Subject: Jack stand for home garages

We sell tools to home mechanics and small garages, and we need a jack stand, sold in pairs, to hold a car safely after a jack has raised it. We plan on 40,000 stands a year.

A pair is rated at 3 short tons, so each stand carries 13.35 kN. It should take half as much again without permanent set. It must hold axle tubes up to 80 mm in diameter and frame rails 80 mm wide, at 340 mm or lower and up to 420 mm or higher, in steps of 20 mm at most. It must not tip at any height if the car pushes sideways with 15 % of the load. It stands on hard, level concrete.

People set it lying on the floor, with one hand, so it must lock by itself at every step. A 250 N pull on the release must not let a car down. With nothing on the stand, 30 N should release it. Nothing may come loose or get lost, and the stand must not come apart in the hand.

For our carton, the stand must stay within 260 x 220 mm in plan. It should weigh no more than 5 kg and be easy to carry in one hand. It will live in damp sheds, and nobody will oil it.

It should cost us no more than 25 dollars a stand to make. Please use ISO sizes for bought hardware.

We have presses, machining, welding, heat treatment and painting in house. Regular suppliers cover forgings, castings, tube, extrusions, springs, mouldings, printed goods and fasteners.

# The design

**What the load and the floor ask for**

One stand carries 13.35 kN, and 20 kN as the overload case. The sideways case is 2 kN at full height, so the feet must reach well out within a small plan. One-handed setting and self-locking decide the mechanism. The 5 kg limit decides how much solid metal I can afford.

**Choosing the layout**

| Choice | Options | Result |
|---|---|---|
| Height setting | Screw | The 80 mm range takes 16 turns at 5 mm pitch; too slow for one hand |
| | Tube and cross pin | One hand holds the tube while the other finds the hole, and the pin gets lost |
| | **Toothed column and pawl** | Pull up, let go, locked |
| Feet | Tripod | The largest equilateral one in 260 x 220 has its edges 73 mm from the centre. Less 6 mm of column lean, 67/467 = 14 %: it tips |
| | **Four feet** | Edges 92.9 mm out: (92.9 − 6)/467 = 19 % |
| Base | Cast iron, 5 mm walls | 5 × 7.1/(3.42 × 7.85) = 1.32 times the mass of sheet. That adds about 0.6 kg and takes the stand past 5 kg |
| | **Two pressings in 3.42 mm sheet** | About 2.0 kg, and one tool makes both |
| Column | Steel bar with cut teeth | The shank alone is 36 × 25.4 × 249.5 mm, 1.8 kg, before a saddle is welded on |
| | **One casting with saddle and teeth** | About 1.4 kg |

Cost settles the column too. Eleven notches on 40,000 columns would be 440,000 cuts a year, so the teeth stay as cast.

**A pawl that the load pulls in**

The pawl's pivot lies 20.3 mm outside the tooth tips and 27.5 mm below the tooth it holds. The pawl is therefore a strut at about 45 degrees, and load turns it deeper into the notch. Its thrust is 13.35/cos 45° = 18.9 kN. The column is pressed against the collar's back wall with about 13.35 kN. A pawl at 30 degrees above level would raise the thrust to 26.7 kN.

To release it, the nose must lift the column by about 3 mm. At the rating this takes 13,350 × 23/125 = 2.5 kN at the grip. The bare column needs only 14 × 23/125 = 2.6 N, plus about 1 N for the handle's own weight.

The handle reaches across the column, so its weight (2.4 N acting 54 mm from the pivot) turns the pawl in. There is no spring to rust or break. The same handle carries the stand.

**Teeth that survive being cast**

Eleven notches at 17.5 mm give 175 mm of travel. Each has a round R3 root, tangent to the tooth's flat underside, and a steep seat below it. The pawl's crown beds in the root, so the load enters there and not at the tooth's edge. Shear across a tooth is about 13,350/(9 × 25) = 59 MPa; bending at the root governs. At 1.5 times the rating it reaches an estimated 495 MPa. As-cast 80-55-06 iron yields at 379 MPa and would take a set, so the column is austempered to a yield stress of 650 MPa.

The shank is an I section with a 10 mm web, through which the iron feeds the teeth as it freezes. It has 0.9 mm of play a side, which an unmachined, painted casting needs.

**Collar and shaft**

A closed tube would need a slot for the pawl and separate lugs for the pivot. A plate bent to a U has two cheeks that do both jobs. Its open side is closed at the top by a small channel, the bridge, which guides the tooth tips. Below this a cover plate stops the pawl after 22 degrees of release.

The column's push bends the collar's rim. At 1.5 times the rating, 4.76 mm plate would reach an estimated 470 MPa there, and S355 yields at 355 MPa. The collar is therefore 6 mm thick. Bending stress falls with the square of the thickness, to 470 × (4.76/6)² = 296 MPa. Even if half of it were plain tension, it would be 235 × 0.63 + 235 × 0.79 = 334 MPa.

Each cheek bears 9.4 kN on the 12.7 mm shaft: 9,400/(12.7 × 6) = 123 MPa. Shaft bending is 9,450 × 10.4/190 = 517 MPa. Mild steel would yield, so the whole handle is quenched and tempered alloy rod, with a yield stress of about 900 MPa.

**Pieces at 40,000 a year**

| Piece | Material | Process and what it asks |
|---|---|---|
| Base half (2) | S235, 3.42 mm | Progressive die; one thickness, 5 mm bend radius |
| Collar | S355, 6 mm | Progressive die; pivot holes clear of bends, drilled in line after welding |
| Bridge | S235, 3.04 mm | Progressive die; lead-in ground |
| Pawl cover | S235, 4.76 mm | Blanked in one stroke |
| Column | Ductile iron, austempered to 900-650-09 | Green-sand cast; at least 1 degree of draft, fillets; drilled for the keeper pin, then austempered, with each batch's hardness checked |
| Pawl | Ductile iron, 80-55-06 | Green-sand cast; bore and pin hole drilled in one jig |
| Handle | 42CrMo4 | Bent and drilled soft, then hardened and painted |
| Handle cap | TPE | Injection moulded |
| Labels (2) | PVC film | Die cut |
| Pawl pin, keeper pin | Spring steel | Bought: ISO 8752, 4 x 24 and 5 x 24 |

The frame is powder coated after welding, and the castings are painted.

**Keeping it in one piece**

Downward, the column's shoulders land on the collar with the foot 11 mm off the floor. Upward, the keeper pin through the foot meets a tab bent in from the rear cheek, 7 mm above the last lock. The pawl pin joins pawl and handle, so neither can slide out.

**Assembly**

1. Weld bridge and cover into the collar.
2. Close the two base halves on the collar in a fixture and weld.
3. Drill the pivot holes and coat the frame.
4. Lower in the column, slip the pawl in under the cover and push the handle's shaft through.
5. Drive in the pawl pin, then the keeper pin through a window.
6. Fit cap and labels.

**Check against the brief**

| Target | Verdict |
|---|---|
| 13.35 kN | To be tested. Estimated peaks are 330 MPa at the tooth's root (yield 650), 517 MPa in the shaft (yield about 900) and up to 223 MPa at the collar's rim (yield 355). The casting's parting ridges bed in locally |
| 1.5 times without set | To be tested. Estimates reach 495 MPa at the root (yield 650) and up to 334 MPa at the rim (yield 355), in small spots, and 1.5 × 517 = 776 MPa in the shaft (yield about 900). The rim's 6 % is thin for an estimate: its stress must be worked out closely before release, and the plate thickened if it yields. Bedding in at the parting ridges is a set too; its depth, and whether the pawl's crown must be machined flat, are still to be worked out |
| 340 mm or lower, 420 mm or higher | Met: lowest lock 308 mm over the lugs; highest 466 mm in the hollow, loaded |
| Steps of 20 mm | Met: 17.5 mm |
| Tubes and rails of 80 mm | Met: hollow of 48 mm radius, 98 mm between lugs |
| 15 % side push | Met for tipping, 19 %; strength under that push to be tested |
| Locks by itself | Missed in about 0.2 mm of each pitch, where a tooth can perch on the pawl's tip; the user presses the handle down to check. A slip would drop the car, so a tethered locking pin through both cheeks, close behind the pawl, must keep it from turning out; its size and place are to be worked out so that it enters only when the pawl is fully in its notch |
| 250 N must not release a car | Met above about 1.4 kN on the saddle (250 × 125/23); missed below, where a lighter load could be let go until the locking pin is there to hold the pawl |
| Release under 30 N | Met: under 5 N |
| Nothing loose | Met for column, pawl and handle, whose pins are driven in; the cap's grip is to be tested |
| 260 x 220 mm | Met: about 233 x 192 mm |
| 5 kg, one-hand carry | Met as drawn: 4.6 kg, carried by the handle. The locking pin must stay within the 0.4 kg left |
| Damp, no oil | To be tested: the handle's weight must still turn the pawl in when the pivot has rusted; if it doesn't, the pivot needs more clearance or a better coat |
| 25 dollars | Not costed; one base tool, as-cast teeth and no spring serve it |
| ISO hardware | Met |

Three further weak spots remain. The whole load on one lug would leave a local set in an as-cast column and in the mouth of a 4.76 mm collar. The warning label, whose print isn't drawn yet, is to say that the load must be centred, but whether the austempered iron and the 6 mm plate stand this case is still to be worked out. The root's margin depends on the castings, so the pawl's crown is gauged and proof-loaded samples are crack tested. The feet stand on sheet edges, which suit concrete but would sink into soft ground.

**What could still drop the car**

The model below has no locking pin. The stand can't be released until it has one, and the cost of the pin and of the austempering counts toward the 25 dollars.

design.py (build123d, millimetres) builds the pieces and their assembly, and ends with product, the parts list, where each made piece names the folder of its shop programs. Its other words: bodies: what moves as one, the first standing still; joins: how the copies of a body hold; joints: a tree, each at 0 in the pose drawn; holds_by: the pair that keeps a setting, or hand, or load; stops: copies that meet at the end of a range; followers: pushed along until they touch; order: each copy with the way it comes from, and how far; show: about six seconds of the product at work; carries: the load of its use; yearly: how many are made in a year; spec: the ratings, loads, sizes and flows of such a product.

FILE: design.py
"""Ratchet jack stand, 3 ton a pair: a toothed iron column on a gravity pawl, in a welded steel frame."""
from math import acos, atan2, cos, degrees, hypot, radians, sin, sqrt, tan

from build123d import *


K = 0.43  # neutral fibre of the bends, for inside radii of about one to three thicknesses

# Base half. Lengths "up" are measured along the sloping face, from the floor.
BASE_T, BASE_R = 3.42, 5  # 10 gauge sheet; inside bend radius
BASE_TOP = 177  # height of the inner top edge, where the collar is welded
LEAN, SPREAD, LEG_BEND = 22.5, 23, 77  # face off upright; bend lines off the face's middle; flanges off the face
FACE_HALF = 107.2  # from the middle to the start of the bend, on the floor
FOOT_INNER, FOOT_SLANT, FOOT_R, RAIL_UP = 72, 15, 5, 11
WINDOW_UP, WINDOW_KNEE, WINDOW_TOP = 48.5, 73, 132
WINDOW_W, WINDOW_TOP_W, WINDOW_R = 89, 42, 5
FLANGE_FOOT_Y, SEAM_FROM, FLANGE_R = 67, 52, 2  # where a flange leaves the floor; where the two halves meet
CROTCH_Y, CROTCH_R = 8, 16  # the V between the legs is rounded, so that the seam ends in no notch

# The column's shank, and the room round it for the casting, the weld and both coats
SHANK_W, COLUMN_T = 36, 25.4
PLAY = 0.9  # a side
THROAT = COLUMN_T + 2 * PLAY

# Collar
COLLAR_T, COLLAR_R = 6, 4.8  # thick enough to keep the rim below yield at 1.5 times the rating
COLLAR_W = THROAT + 2 * COLLAR_T
COLLAR_BACK, COLLAR_TOP = -30.74, 260
CHEEK_TOP_X, CHEEK_X, CHEEK_SLOPE, CHEEK_BOTTOM, CHEEK_R = 27, 51, 22, 179.5, 5
SKIRT_X, SKIRT_BOTTOM, SKIRT_R = 22, 171, 2.5  # the part that stands inside the base
PIVOT_X, PIVOT_Z, PIVOT_HOLE = 32.5, 197, 13.1  # 33/64 inch: a running fit on the half-inch rod, with both coats
TAB_W, TAB_L, TAB_BEND, TAB_OFFSET = 8, 7.3, 45, 1  # lanced from the rear cheek into the column's recess; it stops the keeper pin
COLUMN_X = COLLAR_BACK + COLLAR_T + PLAY + SHANK_W / 2
TAB_X = COLUMN_X - TAB_OFFSET
TOOTH_TIPS_X = COLUMN_X + SHANK_W / 2

# Bridge, which guides the tooth tips, and pawl cover, whose tongue stands in the bridge and whose lower edge stops the pawl.
# Both are as wide as the throat: the welding fixture springs the cheeks onto them, which takes up the stampings' scatter.
BRIDGE_T, BRIDGE_R, BRIDGE_LEG = 3.04, 3.1, 13
BRIDGE_X = TOOTH_TIPS_X + PLAY
BRIDGE_H, LEAD_L, LEAD_ANGLE = 22, 4.5, 20  # a whole pitch of flat, under a lead-in for the teeth of a leaning column
COVER_T, COVER_X, TONGUE_W = 4.76, 18, 16
TONGUE_L, COVER_L, COVER_R = 24, 44, 2.5

# Column, about its own axis and from its foot
COLUMN_Z, CLICKS = 66, 3  # height of its foot; teeth above its lowest locked height
WEB_T = 10  # the risers feed the teeth through it
DRAFT, RECESS_DRAFT, EDGE_R, FLOOR_R, RECESS_R, BLEND_R = 1, 6, 2.5, 2.5, 3.7, 1
BACK_R, RUN_OUT = 4.5, 5  # the shank's back edges clear the collar's bends, so that it bears on the flat wall
PITCH, NOTCHES, FIRST_NOTCH = 17.5, 11, 36  # to the flat underside of the lowest tooth
NOTCH_DEPTH, NOTCH_H, TOOTH_R = 5.8, 13, 4
SEAT_SLOPE, SEAT_H = 12, 8.5  # the steep face that takes the pawl's thrust
ROOT_R, ROOT_H = 3, 5.8  # a round root, tangent to the tooth's underside; it runs out onto the seat at 45 degrees
SHOULDER_Z, SHOULDER_W, SHOULDER_R = 249.5, 49, 3
SADDLE_L, SADDLE_Z, ARM_END_Z, ARM_END_R = 114, 285.5, 273, 6
LUG_W, LUG_H, LUG_ROOT_R, CORNER_R = 8, 9, 2, 3
HOLLOW_W, HOLLOW_DEPTH = 50, 7
HOLLOW_R = (HOLLOW_W**2 / 4 + HOLLOW_DEPTH**2) / (2 * HOLLOW_DEPTH)
RIM, TOOTH_FLANGE = 6, 12
FLANGE_STEPS, STEP_R = (21, 31, 217, 227), 5  # the front flange thickens behind the teeth between these heights
FLARE_Z, FLARE_W, FLARE_R = 255, 41, 20  # the recess widens under the saddle
ARM_RECESS = ((26, 279.5), (56, 279.5), (20, 252))
KEEPER_Z, KEEPER_D, BOSS_D, BOSS_TOP_D, BOSS_T = 14, 5, 11.5, 9, 12.5

# Pawl, about the pivot. Under load its nose lies flat under a tooth and on the seat, and its crown beds in the round root.
# The crown ends in a chisel tip, which leaves a tooth next to nothing to perch on.
# Its belly backs the tooth tips when a load on a lug tilts the column.
PAWL_W, HUB_R, PAWL_EDGE_R, TIP_R = 25, 13, 1, 0.5
NOSE_L, NOSE_H, NECK_DROP, NECK_R, BELLY_GAP, BELLY_R = 9, 8.5, 5.5, 8, 1.5, 12
NOSE_TILT = 3  # the load pushes the column to the back wall and turns the pawl so far; both faces of the nose allow for it
CROWN_IN, TIP_DROP = 2.8, 1.2  # the crown starts so far under a tooth, and falls so far to the tip
PAWL_BORE = 12.8  # pinned with its loaded side down on the shaft, so that the load passes the pin by
NOSE_X = TOOTH_TIPS_X - NOTCH_DEPTH - PIVOT_X
BELLY_X = TOOTH_TIPS_X + BELLY_GAP - PIVOT_X
NOSE_Z = COLUMN_Z + FIRST_NOTCH + (NOTCHES - 1 - CLICKS) * PITCH - PIVOT_Z
CROWN_X, HEEL_X = TOOTH_TIPS_X - CROWN_IN - PIVOT_X, NOSE_X + NOSE_H * tan(radians(SEAT_SLOPE))
CROWN, NOSE_BACK = (CROWN_X, NOSE_Z), (NOSE_X + NOSE_L, NOSE_Z - (NOSE_X + NOSE_L - CROWN_X) * tan(radians(NOSE_TILT)))
TIP = (HEEL_X - (NOSE_H - TIP_DROP) * tan(radians(SEAT_SLOPE - NOSE_TILT)), NOSE_Z - TIP_DROP)

# Handle and cap
ROD_D, ROD_CHAMFER = 12.7, 1
SHAFT_END = 23  # behind the collar's middle
SHAFT_L, RUN_L, GRIP_L = 61, 61, 30  # the three straights
ELBOW_R, ELBOW_BEND, GRIP_R, GRIP_BEND = 23, 90, 38, 80
HANDLE_RISE = 4.5  # above level, when locked
CAP_L, CAP_D, CAP_END_T, CAP_R, CAP_LIP_R = 18, 16, 1.6, 2.5, 0.5
CAP_BORE = 12.2  # stretched over the rod

# ISO 8752 slotted spring pins, drawn as fitted in drilled holes of their nominal size; free, they are 0.4 to 0.6 larger
PAWL_PIN_D, PAWL_PIN_L = 4, 24
PIN_ANGLE = 45  # above level: square to the pawl's thrust, so that the hole lies on the shaft's neutral axis
BORE_CENTRE = Vector(sin(radians(PIN_ANGLE)), 0, -cos(radians(PIN_ANGLE))) * (PAWL_BORE - ROD_D) / 2  # of the pawl, off the shaft's axis
KEEPER_L = 24

# Self-adhesive labels, without their print: width, height, lower edge up the face
FILM_T, LABEL_R = 0.2, 1
RATING_LABEL, WARNING_LABEL = (44, 55, 133), (143, 33, 14)

# Travel from the drawn height
TOP_LOCK = (NOTCHES - 1 - CLICKS) * PITCH
OVERRUN = 7  # past the last notch, so that the pawl drops in whatever the castings' scatter
HIGHEST = TOP_LOCK + OVERRUN
LOWEST = COLLAR_TOP - COLUMN_Z - SHOULDER_Z + SHOULDER_R - sqrt(SHOULDER_R**2 - (SHOULDER_R - PLAY)**2)  # the shoulders' fillets seat on the collar
KEEPER_STOP = COLUMN_Z + KEEPER_Z + HIGHEST + KEEPER_D / 2
TAB_ROOT = KEEPER_STOP + (COLLAR_R + COLLAR_T) * sin(radians(TAB_BEND)) + TAB_L * cos(radians(TAB_BEND))
TAB_BLANK = radians(TAB_BEND) * (COLLAR_R + K * COLLAR_T) + TAB_L

# The inside of the front face, the axis of its right bend, and the inside of that flange (x away from the bend, y along it)
FACE_L = BASE_TOP / cos(radians(LEAN))
LEG_L = FACE_L / cos(radians(SPREAD))
FACE = Plane(Pos(0, -COLLAR_W / 2 - BASE_TOP * tan(radians(LEAN))) * Rot(90 - LEAN, 0, 0))
LEG = FACE.location * Pos(FACE_HALF, 0, -BASE_R) * Rot(0, 0, SPREAD)
FLANGE = Plane(LEG * Rot(0, LEG_BEND, 0) * Pos(0, 0, BASE_R))


def on_flange(y, z):
    """The point of the flange's inside that lies at this depth and height."""
    point = FLANGE.to_local_coords(FLANGE.intersect(Axis((0, y, z), (1, 0, 0))))
    return point.X, point.Y


# Outlines of the stampings, as (x, y, corner radius)
FOOT_EDGE = [(FOOT_INNER - RAIL_UP * tan(radians(FOOT_SLANT)), RAIL_UP, FOOT_R), (FOOT_INNER, 0, FOOT_R)]
FACE_EDGE = [(FACE_HALF, 0, 0), (FACE_HALF - FACE_L * tan(radians(SPREAD)), FACE_L, 0)]
WINDOW_EDGE = [(WINDOW_W / 2, WINDOW_UP, WINDOW_R), (WINDOW_W / 2, WINDOW_KNEE, WINDOW_R), (WINDOW_TOP_W / 2, WINDOW_TOP, WINDOW_R)]
FLANGE_EDGE = [(0, 0, 0), (*on_flange(-FLANGE_FOOT_Y, 0), FLANGE_R), (*on_flange(-CROTCH_Y, SEAM_FROM), CROTCH_R),
               (*on_flange(0, SEAM_FROM), 0), (*on_flange(0, BASE_TOP), FLANGE_R), (0, LEG_L, 0)]
CHEEK_KNEE = COLLAR_TOP - (CHEEK_X - CHEEK_TOP_X) / tan(radians(CHEEK_SLOPE))
CHEEK_EDGE = [(SKIRT_X, SKIRT_BOTTOM, SKIRT_R), (SKIRT_X, CHEEK_BOTTOM, SKIRT_R), (CHEEK_X, CHEEK_BOTTOM, CHEEK_R),
              (CHEEK_X, CHEEK_KNEE, CHEEK_R), (CHEEK_TOP_X, COLLAR_TOP, CHEEK_R)]
COVER_EDGE = [(TONGUE_W / 2, 0, COVER_R), (TONGUE_W / 2, -TONGUE_L, COVER_R), (THROAT / 2, -TONGUE_L, COVER_R), (THROAT / 2, -COVER_L, COVER_R)]


def both_sides(half):
    """A symmetric outline from its right half."""
    return half + [(-x, y, r) for x, y, r in reversed(half)]


def rounded(corners):
    """The face inside an outline, with its corners rounded."""
    face = Face(Wire.make_polygon([corner[:2] for corner in corners]))
    for x, y, r in corners:
        if r:
            face = face.fillet_2d(r, [face.vertices().sort_by_distance((x, y))[0]])
    return face if face.normal_at().Z > 0 else -face


def channel(back, length, width, thickness, radius):
    """The section of a bent U that opens toward +x."""
    leg = [(back, width / 2, radius + thickness), (back + length, width / 2, 0),
           (back + length, width / 2 - thickness, 0), (back + thickness, width / 2 - thickness, radius)]
    return rounded(leg + [(x, -y, r) for x, y, r in reversed(leg)])


def hub_tangent(x, z):
    """Where a line from (x, z) touches the outer side of the pawl's hub, in radians."""
    return atan2(z, x) - acos(HUB_R / hypot(x, z))


def make_base_half():
    with BuildPart() as half:
        with BuildSketch(FLANGE):
            add(rounded(FLANGE_EDGE))
        extrude(amount=BASE_T)
        with BuildSketch(Plane(LEG * Rot(0, -90, 0))):
            with Locations((BASE_R, 0)):
                Rectangle(BASE_T, LEG_L, align=Align.MIN)
        revolve(axis=Axis(LEG.position, FLANGE.y_dir), revolution_arc=LEG_BEND)
        mirror(about=Plane.YZ)
        with BuildSketch(FACE):
            add(rounded(both_sides(FOOT_EDGE + FACE_EDGE)))
            add(rounded(both_sides(WINDOW_EDGE)), mode=Mode.SUBTRACT)
        extrude(amount=BASE_T)
    return half.part


def make_collar():
    with BuildPart() as collar:
        with BuildSketch(Plane.XY.offset(SKIRT_BOTTOM)):
            add(channel(COLLAR_BACK, CHEEK_X - COLLAR_BACK, COLLAR_W, COLLAR_T, COLLAR_R))
        extrude(amount=COLLAR_TOP - SKIRT_BOTTOM)
        with BuildSketch(Plane.XZ):
            add(rounded([(COLLAR_BACK, SKIRT_BOTTOM, 0), *CHEEK_EDGE, (COLLAR_BACK, COLLAR_TOP, 0)]))
            with Locations((PIVOT_X, PIVOT_Z)):
                Circle(PIVOT_HOLE / 2, mode=Mode.SUBTRACT)
        extrude(amount=COLLAR_W, both=True, mode=Mode.INTERSECT)
        with Locations((TAB_X, THROAT / 2, TAB_ROOT)):
            Box(TAB_W, COLLAR_T, TAB_BLANK, align=(Align.CENTER, Align.MIN, Align.MAX), mode=Mode.SUBTRACT)
        with BuildSketch(Plane((TAB_X, THROAT / 2, TAB_ROOT))) as root:
            Rectangle(TAB_W, COLLAR_T, align=(Align.CENTER, Align.MIN))
        bend = Axis((TAB_X, THROAT / 2 - COLLAR_R, TAB_ROOT), (-1, 0, 0))
        revolve(axis=bend, revolution_arc=TAB_BEND)
        extrude(root.sketch.rotate(bend, TAB_BEND), amount=-TAB_L)
    return collar.part


def make_bridge():
    with BuildPart() as bridge:
        with BuildSketch():
            add(channel(0, BRIDGE_LEG, THROAT, BRIDGE_T, BRIDGE_R))
        extrude(amount=BRIDGE_H)
        split(bisect_by=Plane(Pos(0, 0, BRIDGE_H - LEAD_L) * Rot(0, 90 + LEAD_ANGLE, 0)))
    return bridge.part


def make_pawl_cover():
    with BuildPart() as cover:
        with BuildSketch():
            add(rounded(both_sides(COVER_EDGE)))
        extrude(amount=COVER_T)
    return cover.part


def recess(outline):
    """The sand that forms one recess in the column's front, and the blend round it."""
    front = Plane.XZ.offset(COLUMN_T / 2)
    with BuildPart() as sand:
        with BuildSketch(front):
            add(outline)
        extrude(amount=-(COLUMN_T - WEB_T) / 2, taper=RECESS_DRAFT)
        with BuildSketch(front):
            offset(outline, RIM)
        extrude(amount=RIM)
        fillet(sand.faces().sort_by(Axis.Y)[-1].edges(), FLOOR_R)
        fillet(sand.faces().filter_by(Plane.XZ).sort_by(Axis.Y)[1].inner_wires()[0].edges(), BLEND_R)
    return sand.part


def back_edge():
    """The sand that rounds the shank's back edge; it runs out under the shoulder."""
    corner = [(0, 0, BACK_R), (2 * BACK_R, 0, 0), (2 * BACK_R, -1, 0), (-1, -1, 0), (-1, 2 * BACK_R, 0), (0, 2 * BACK_R, 0)]
    with BuildPart() as sand:
        with BuildSketch(Plane((-SHANK_W / 2, -COLUMN_T / 2, 0))):
            add(rounded(corner))
        extrude(amount=SHOULDER_Z - SHOULDER_R - RUN_OUT)
        extrude(sand.faces().sort_by(Axis.Z)[-1], amount=RUN_OUT, dir=(-1, -1, RUN_OUT))
    return sand.part


def make_column(drilled=True):
    """A casting parted on y = 0, through the middle of the web."""
    side, end, top = SHANK_W / 2, SADDLE_L / 2, SADDLE_Z + LUG_H
    hollow_centre = (0, SADDLE_Z - HOLLOW_DEPTH + HOLLOW_R)
    teeth = [FIRST_NOTCH + n * PITCH for n in range(NOTCHES)]
    seat_foot, seat_top = [NOTCH_DEPTH - drop * tan(radians(SEAT_SLOPE)) for drop in (SEAT_H, ROOT_H)]
    notch = [(0, NOTCH_H, TOOTH_R), (seat_foot, SEAT_H, TOOTH_R), (seat_top, ROOT_H, 0), (seat_top + ROOT_H, 0, ROOT_R), (0, 0, 0)]
    rack = [(side - depth, tooth - drop, r) for tooth in teeth for depth, drop, r in notch]
    foot, *upper = both_sides([(side, 0, CORNER_R), (side, SHOULDER_Z, SHOULDER_R), (SHOULDER_W / 2, SHOULDER_Z, CORNER_R), (end, ARM_END_Z, ARM_END_R),
                               (end, top, CORNER_R), (end - LUG_W, top, CORNER_R), (end - LUG_W, SADDLE_Z, LUG_ROOT_R)])
    with BuildSketch() as outline:
        add(rounded([foot, *rack, *upper]))
        with Locations(hollow_centre):
            Circle(HOLLOW_R, mode=Mode.SUBTRACT)
    thin, thick = side - RIM, side - TOOTH_FLANGE
    steps = [(x, z, STEP_R) for x, z in zip((thin, thick, thick, thin), FLANGE_STEPS)]
    with BuildSketch() as web:  # open at the foot
        add(rounded([(-thin, -side, RECESS_R), (thin, -side, RECESS_R), *steps, *both_sides([(thin, FLARE_Z, FLARE_R), (FLARE_W / 2, SADDLE_Z, 0)])]))
        with Locations(hollow_centre):
            Circle(HOLLOW_R + RIM, mode=Mode.SUBTRACT)
        fillet(web.vertices().sort_by(Axis.Y)[-2:], RECESS_R)
    arm = recess(rounded([(x, z, RECESS_R) for x, z in ARM_RECESS]))
    with BuildPart() as casting:
        with BuildSketch(Plane.XZ):
            add(outline.sketch)
        extrude(amount=COLUMN_T / 2, taper=DRAFT)
        fillet(casting.faces().sort_by(Axis.Y)[0].edges(), EDGE_R)
        add([recess(web.sketch), arm, arm.mirror(Plane.YZ), back_edge()], mode=Mode.SUBTRACT)
        with Locations(Plane.XZ.offset(WEB_T / 2) * Pos(0, KEEPER_Z)):
            Cone(BOSS_D / 2, BOSS_TOP_D / 2, (BOSS_T - WEB_T) / 2, align=(Align.CENTER, Align.CENTER, Align.MIN))
            fillet(casting.edges(Select.LAST).filter_by(GeomType.CIRCLE).sort_by(SortBy.RADIUS)[-1], FLOOR_R)
            if drilled:
                Hole(KEEPER_D / 2, depth=BOSS_T)
        mirror(about=Plane.XZ)  # the rear is like the front
    return casting.part


def make_pawl(drilled=True):
    """A casting parted on y = 0."""
    back = hub_tangent(*NOSE_BACK)
    with BuildPart() as casting:
        with BuildSketch(Plane.XZ):
            Circle(HUB_R)
            add(rounded([(HUB_R * cos(back), HUB_R * sin(back), 0), (*NOSE_BACK, NECK_R),
                         (*CROWN, 0), (*TIP, 0), (HEEL_X, NOSE_Z - NOSE_H, TOOTH_R),
                         (BELLY_X, NOSE_Z - NOSE_H - NECK_DROP, NECK_R), (BELLY_X, -HUB_R, BELLY_R), (0, -HUB_R, 0)]))
            with BuildLine():
                TangentArc(CROWN, TIP, tangent=Vector(CROWN) - Vector(NOSE_BACK))
                Line(TIP, CROWN)
            make_face()
        extrude(amount=PAWL_W / 2, taper=DRAFT)
        fillet(casting.faces().sort_by(Axis.Y)[0].edges(), PAWL_EDGE_R)
        fillet(casting.edges().filter_by(lambda edge: edge.length > PAWL_W / 3).sort_by(Axis.X)[0], TIP_R)
        mirror(about=Plane.XZ)
        if drilled:
            with Locations(Plane.XZ.shift_origin(BORE_CENTRE)):
                Hole(PAWL_BORE / 2)
            with Locations(Rot(0, 90 - PIN_ANGLE, 0)):
                Hole(PAWL_PIN_D / 2)
    return casting.part


def handle_path():
    """The rod's centre line: the shaft along -y, the run across the front, and the grip."""
    with BuildLine() as path:
        shaft = Line((0, SHAFT_END), (0, SHAFT_END - SHAFT_L))
        elbow = JernArc(shaft @ 1, shaft % 1, ELBOW_R, -ELBOW_BEND)
        run = Line(elbow @ 1, elbow @ 1 + (elbow % 1) * RUN_L)
        turn = JernArc(run @ 1, run % 1, GRIP_R, -GRIP_BEND)
        Line(turn @ 1, turn @ 1 + (turn % 1) * GRIP_L)
    return path.wire()


def make_handle():
    path = handle_path()
    with BuildPart() as handle:
        with BuildSketch(Plane.XZ.offset(-SHAFT_END)):
            Circle(ROD_D / 2)
        sweep(path=path)
        chamfer([end.edge() for end in handle.faces().filter_by(GeomType.PLANE)], ROD_CHAMFER)
        Cylinder(PAWL_PIN_D / 2, 2 * ROD_D, rotation=(0, 90 - PIN_ANGLE - HANDLE_RISE, 0), mode=Mode.SUBTRACT)
    return handle.part


def make_handle_cap():
    """The rod's end lies on z = 0, and the mouth looks down."""
    bore, mouth, crown = CAP_BORE / 2, CAP_END_T - CAP_L, CAP_D / 2 - CAP_L * tan(radians(DRAFT))  # drafted outside
    with BuildPart() as cap:
        with BuildSketch(Plane.XZ):
            add(rounded([(0, 0, 0), (bore, 0, ROD_CHAMFER), (bore, mouth, CAP_LIP_R), (CAP_D / 2, mouth, 0), (crown, CAP_END_T, CAP_R), (0, CAP_END_T, 0)]))
        revolve(axis=Axis.Z)
    return cap.part


def spring_pin(d, length):
    with BuildPart() as pin:
        Cylinder(d / 2, length)
        chamfer(pin.edges().filter_by(GeomType.CIRCLE), d / 10)
        Hole(0.3 * d)
        Box(d, d / 10, length, align=(Align.MIN, Align.CENTER, Align.CENTER), mode=Mode.SUBTRACT)
    return pin.part


def label(width, height):
    with BuildPart() as film:
        with BuildSketch():
            RectangleRounded(width, height, LABEL_R)
        extrude(amount=FILM_T)
    return film.part


def make_rating_label():
    return label(*RATING_LABEL[:2])


def make_warning_label():
    return label(*WARNING_LABEL[:2])


def on_face(width, height, up):
    return FACE.location * Pos(0, up + height / 2, BASE_T)


PIVOT = Pos(PIVOT_X, 0, PIVOT_Z)
PAWL_PIN = Plane(PIVOT * Rot(0, 90 - PIN_ANGLE, 0))
HANDLE = PIVOT * Rot(0, HANDLE_RISE, 0)
GRIP_END = Plane(HANDLE * Plane(handle_path() @ 1, z_dir=handle_path() % 1).location)
COVER = Pos(COVER_X, 0, COLLAR_TOP - COVER_T * sin(radians(CHEEK_SLOPE))) * Rot(0, 90 - CHEEK_SLOPE, 90)

# The handle is fully raised when the pawl's back meets the lower edge of the cover.
COVER_END = (COVER * Pos(0, -COVER_L)).position - PIVOT.position
RELEASE = degrees(hub_tangent(*NOSE_BACK) - hub_tangent(COVER_END.X, COVER_END.Z))
LET_GO, LET_GO_LIFT = 10, 3.1  # the pawl's angle when its tip reaches a tooth's edge, and how far it has lifted the column by then
ON_CROWN, ON_CROWN_LIFT = 7, 2.8  # the same when its crown reaches the edge

if __name__ == "__main__":
    base_half = make_base_half()
    assembly = Compound(children=[
        Location() * base_half,  # Base half-1
        Rot(0, 0, 180) * base_half,  # Base half-2
        Location() * make_collar(),  # Collar-1
        Pos(BRIDGE_X, 0, COLLAR_TOP - BRIDGE_H) * make_bridge(),  # Bridge-1
        COVER * make_pawl_cover(),  # Pawl cover-1
        Pos(COLUMN_X, 0, COLUMN_Z) * make_column(),  # Column-1
        Pos(COLUMN_X, (COLUMN_T - KEEPER_L) / 2, COLUMN_Z + KEEPER_Z) * Rot(90, 0, -90) * spring_pin(KEEPER_D, KEEPER_L),  # Keeper pin-1
        PIVOT * make_pawl(),  # Pawl-1
        HANDLE * make_handle(),  # Handle-1
        PAWL_PIN.location * spring_pin(PAWL_PIN_D, PAWL_PIN_L),  # Pawl pin-1
        GRIP_END.location * make_handle_cap(),  # Handle cap-1
        on_face(*RATING_LABEL) * make_rating_label(),  # Rating label-1
        on_face(*WARNING_LABEL) * make_warning_label(),  # Warning label-1
    ])

BLUE, YELLOW = "#1f2f66 paint", "#f9dc28 paint"
RATED = 13350  # newtons on one stand
product = {
    "name": "Ratchet jack stand, 3 ton a pair",
    "yearly": 40000,

    "pieces": {
        "Base half": {"folder": "base_half", "material": "mild steel S235", "finish": BLUE},
        "Collar": {"folder": "collar", "material": "structural steel S355", "finish": BLUE},  # S355MC, the cold-forming strip
        "Bridge": {"folder": "bridge", "material": "mild steel S235", "finish": BLUE},
        "Pawl cover": {"folder": "pawl_cover", "material": "mild steel S235", "finish": BLUE},
        "Column": {"folder": "column", "material": "ductile iron", "finish": YELLOW},  # austempered to grade 900-650-09; the pawl is 80-55-06, as cast
        "Pawl": {"folder": "pawl", "material": "ductile iron", "finish": BLUE},
        "Handle": {"folder": "handle", "material": "alloy steel 42CrMo4", "finish": BLUE},  # its shaft carries the whole load
        "Handle cap": {"folder": "handle_cap", "material": "TPE", "finish": "black plastic"},
        "Rating label": {"folder": "rating_label", "material": "PVC", "finish": "#f9d616 plastic"},
        "Warning label": {"folder": "warning_label", "material": "PVC", "finish": "black plastic"},
        "Pawl pin": {"bought": "ISO 8752 slotted spring pin 4 x 24", "material": "spring steel", "finish": "zinc steel", "grams": 1.4},
        "Keeper pin": {"bought": "ISO 8752 slotted spring pin 5 x 24", "material": "spring steel", "finish": "zinc steel", "grams": 2.2},
    },
    "bodies": {
        "frame": ["Base half-1", "Base half-2", "Collar-1", "Bridge-1", "Pawl cover-1", "Rating label-1", "Warning label-1"],
        "column": ["Column-1", "Keeper pin-1"],
        "lock": ["Pawl-1", "Handle-1", "Pawl pin-1", "Handle cap-1"],
    },
    "joins": [
        ["Base half-1", "Base half-2", "weld"],  # MIG butt welds along both seams
        ["Collar-1", "Base half-1", "weld"],  # MIG fillet welds, as are the next three
        ["Collar-1", "Base half-2", "weld"],
        ["Bridge-1", "Collar-1", "weld"],
        ["Pawl cover-1", "Collar-1", "weld"],
        ["Pawl pin-1", "Pawl-1", "press"],  # the pins grip by their own spring
        ["Pawl pin-1", "Handle-1", "press"],
        ["Keeper pin-1", "Column-1", "press"],
        ["Handle cap-1", "Handle-1", "press"],  # stretched on
        ["Rating label-1", "Base half-1", "glue"],  # self-adhesive, on the coat
        ["Warning label-1", "Base half-1", "glue"],
    ],
    "joints": [
        # Pulled up, the column ratchets past the pawl; only lowering needs the handle raised.
        {"name": "lift", "type": "slide", "on": "frame", "moves": "column", "at": [COLUMN_X, 0, COLLAR_TOP], "axis": [0, 0, 1],
         "range": [LOWEST, HIGHEST], "holds_by": ["Pawl-1", "Column-1"]},
        # The handle's weight turns the pawl back into a notch; a load on the saddle keeps it there.
        # Raising the handle lifts the bare column by the pawl's nose, and then lets it drop.
        {"name": "release", "type": "hinge", "on": "frame", "moves": "lock", "at": [PIVOT_X, 0, PIVOT_Z], "axis": [0, 1, 0],
         "range": [0, RELEASE], "holds_by": "hand"},
    ],
    "followers": [{"joint": "release", "between": ["Pawl-1", "Column-1"], "toward": -1}],
    "stops": [
        {"joint": "lift", "at": LOWEST, "between": ["Column-1", "Collar-1"]},
        {"joint": "lift", "at": HIGHEST, "between": ["Keeper pin-1", "Collar-1"]},
        {"joint": "release", "at": 0, "between": ["Pawl-1", "Column-1"]},  # NOSE_TILT further once the load has pushed the column to the back wall
        {"joint": "release", "at": RELEASE, "between": ["Pawl-1", "Pawl cover-1"]},
    ],
    "order": [
        {"put": ["Base half-1"]},
        {"group": "head", "steps": [
            {"put": ["Collar-1"]},
            {"put": ["Bridge-1"], "from": [0, 0, 1], "travel": 30},
            {"put": ["Pawl cover-1"], "from": [1, 0, 0], "travel": 40}]},
        {"put": ["@head"], "from": [0, 0, 1], "travel": 20},
        {"put": ["Base half-2"], "from": [0, 1, 0], "travel": 60},  # the fixture closes the halves on the collar; the frame is welded and coated
        {"put": ["Column-1"], "from": [0, 0, 1], "travel": 200},
        {"put": ["Pawl-1"], "path": [[11, 0, -3.8], [30, 0, -14]]},
        {"put": ["Handle-1"], "from": [0, -1, 0], "travel": 60},
        {"put": ["Pawl pin-1"], "from": list(PAWL_PIN.z_dir), "travel": 40},
        {"put": ["Keeper pin-1"], "from": [0, 1, 0], "travel": 30},
        {"put": ["Handle cap-1"], "from": list(GRIP_END.z_dir), "travel": 25},
        {"put": ["Rating label-1", "Warning label-1"], "from": list(FACE.z_dir), "travel": 10},
    ],
    "show": [
        {"move": {"lift": HIGHEST}, "seconds": 3.5, "steady": True},
        {"move": {"lift": TOP_LOCK, "release": 0}, "seconds": 0.6},
        {"move": {"lift": TOP_LOCK + ON_CROWN_LIFT, "release": ON_CROWN}, "seconds": 0.4},
        {"move": {"lift": TOP_LOCK + LET_GO_LIFT, "release": LET_GO}, "seconds": 0.2},
        {"move": {"lift": LOWEST, "release": RELEASE}, "seconds": 1.2},
    ],
    "carries": [{"on": ["Column-1"], "newtons": RATED}],
    "spec": {
        "size": [232.7, 192.2, 308 + CLICKS * PITCH], "grams": 4580,
        "loads": [{"on": "Column-1", "newtons": RATED, "way": [0, 0, -1], "at": [COLUMN_X, 0, COLUMN_Z + SADDLE_Z - HOLLOW_DEPTH]},
                  {"joint": "release", "newtons": 250}],  # a hand's full pull on the grip
    },
}
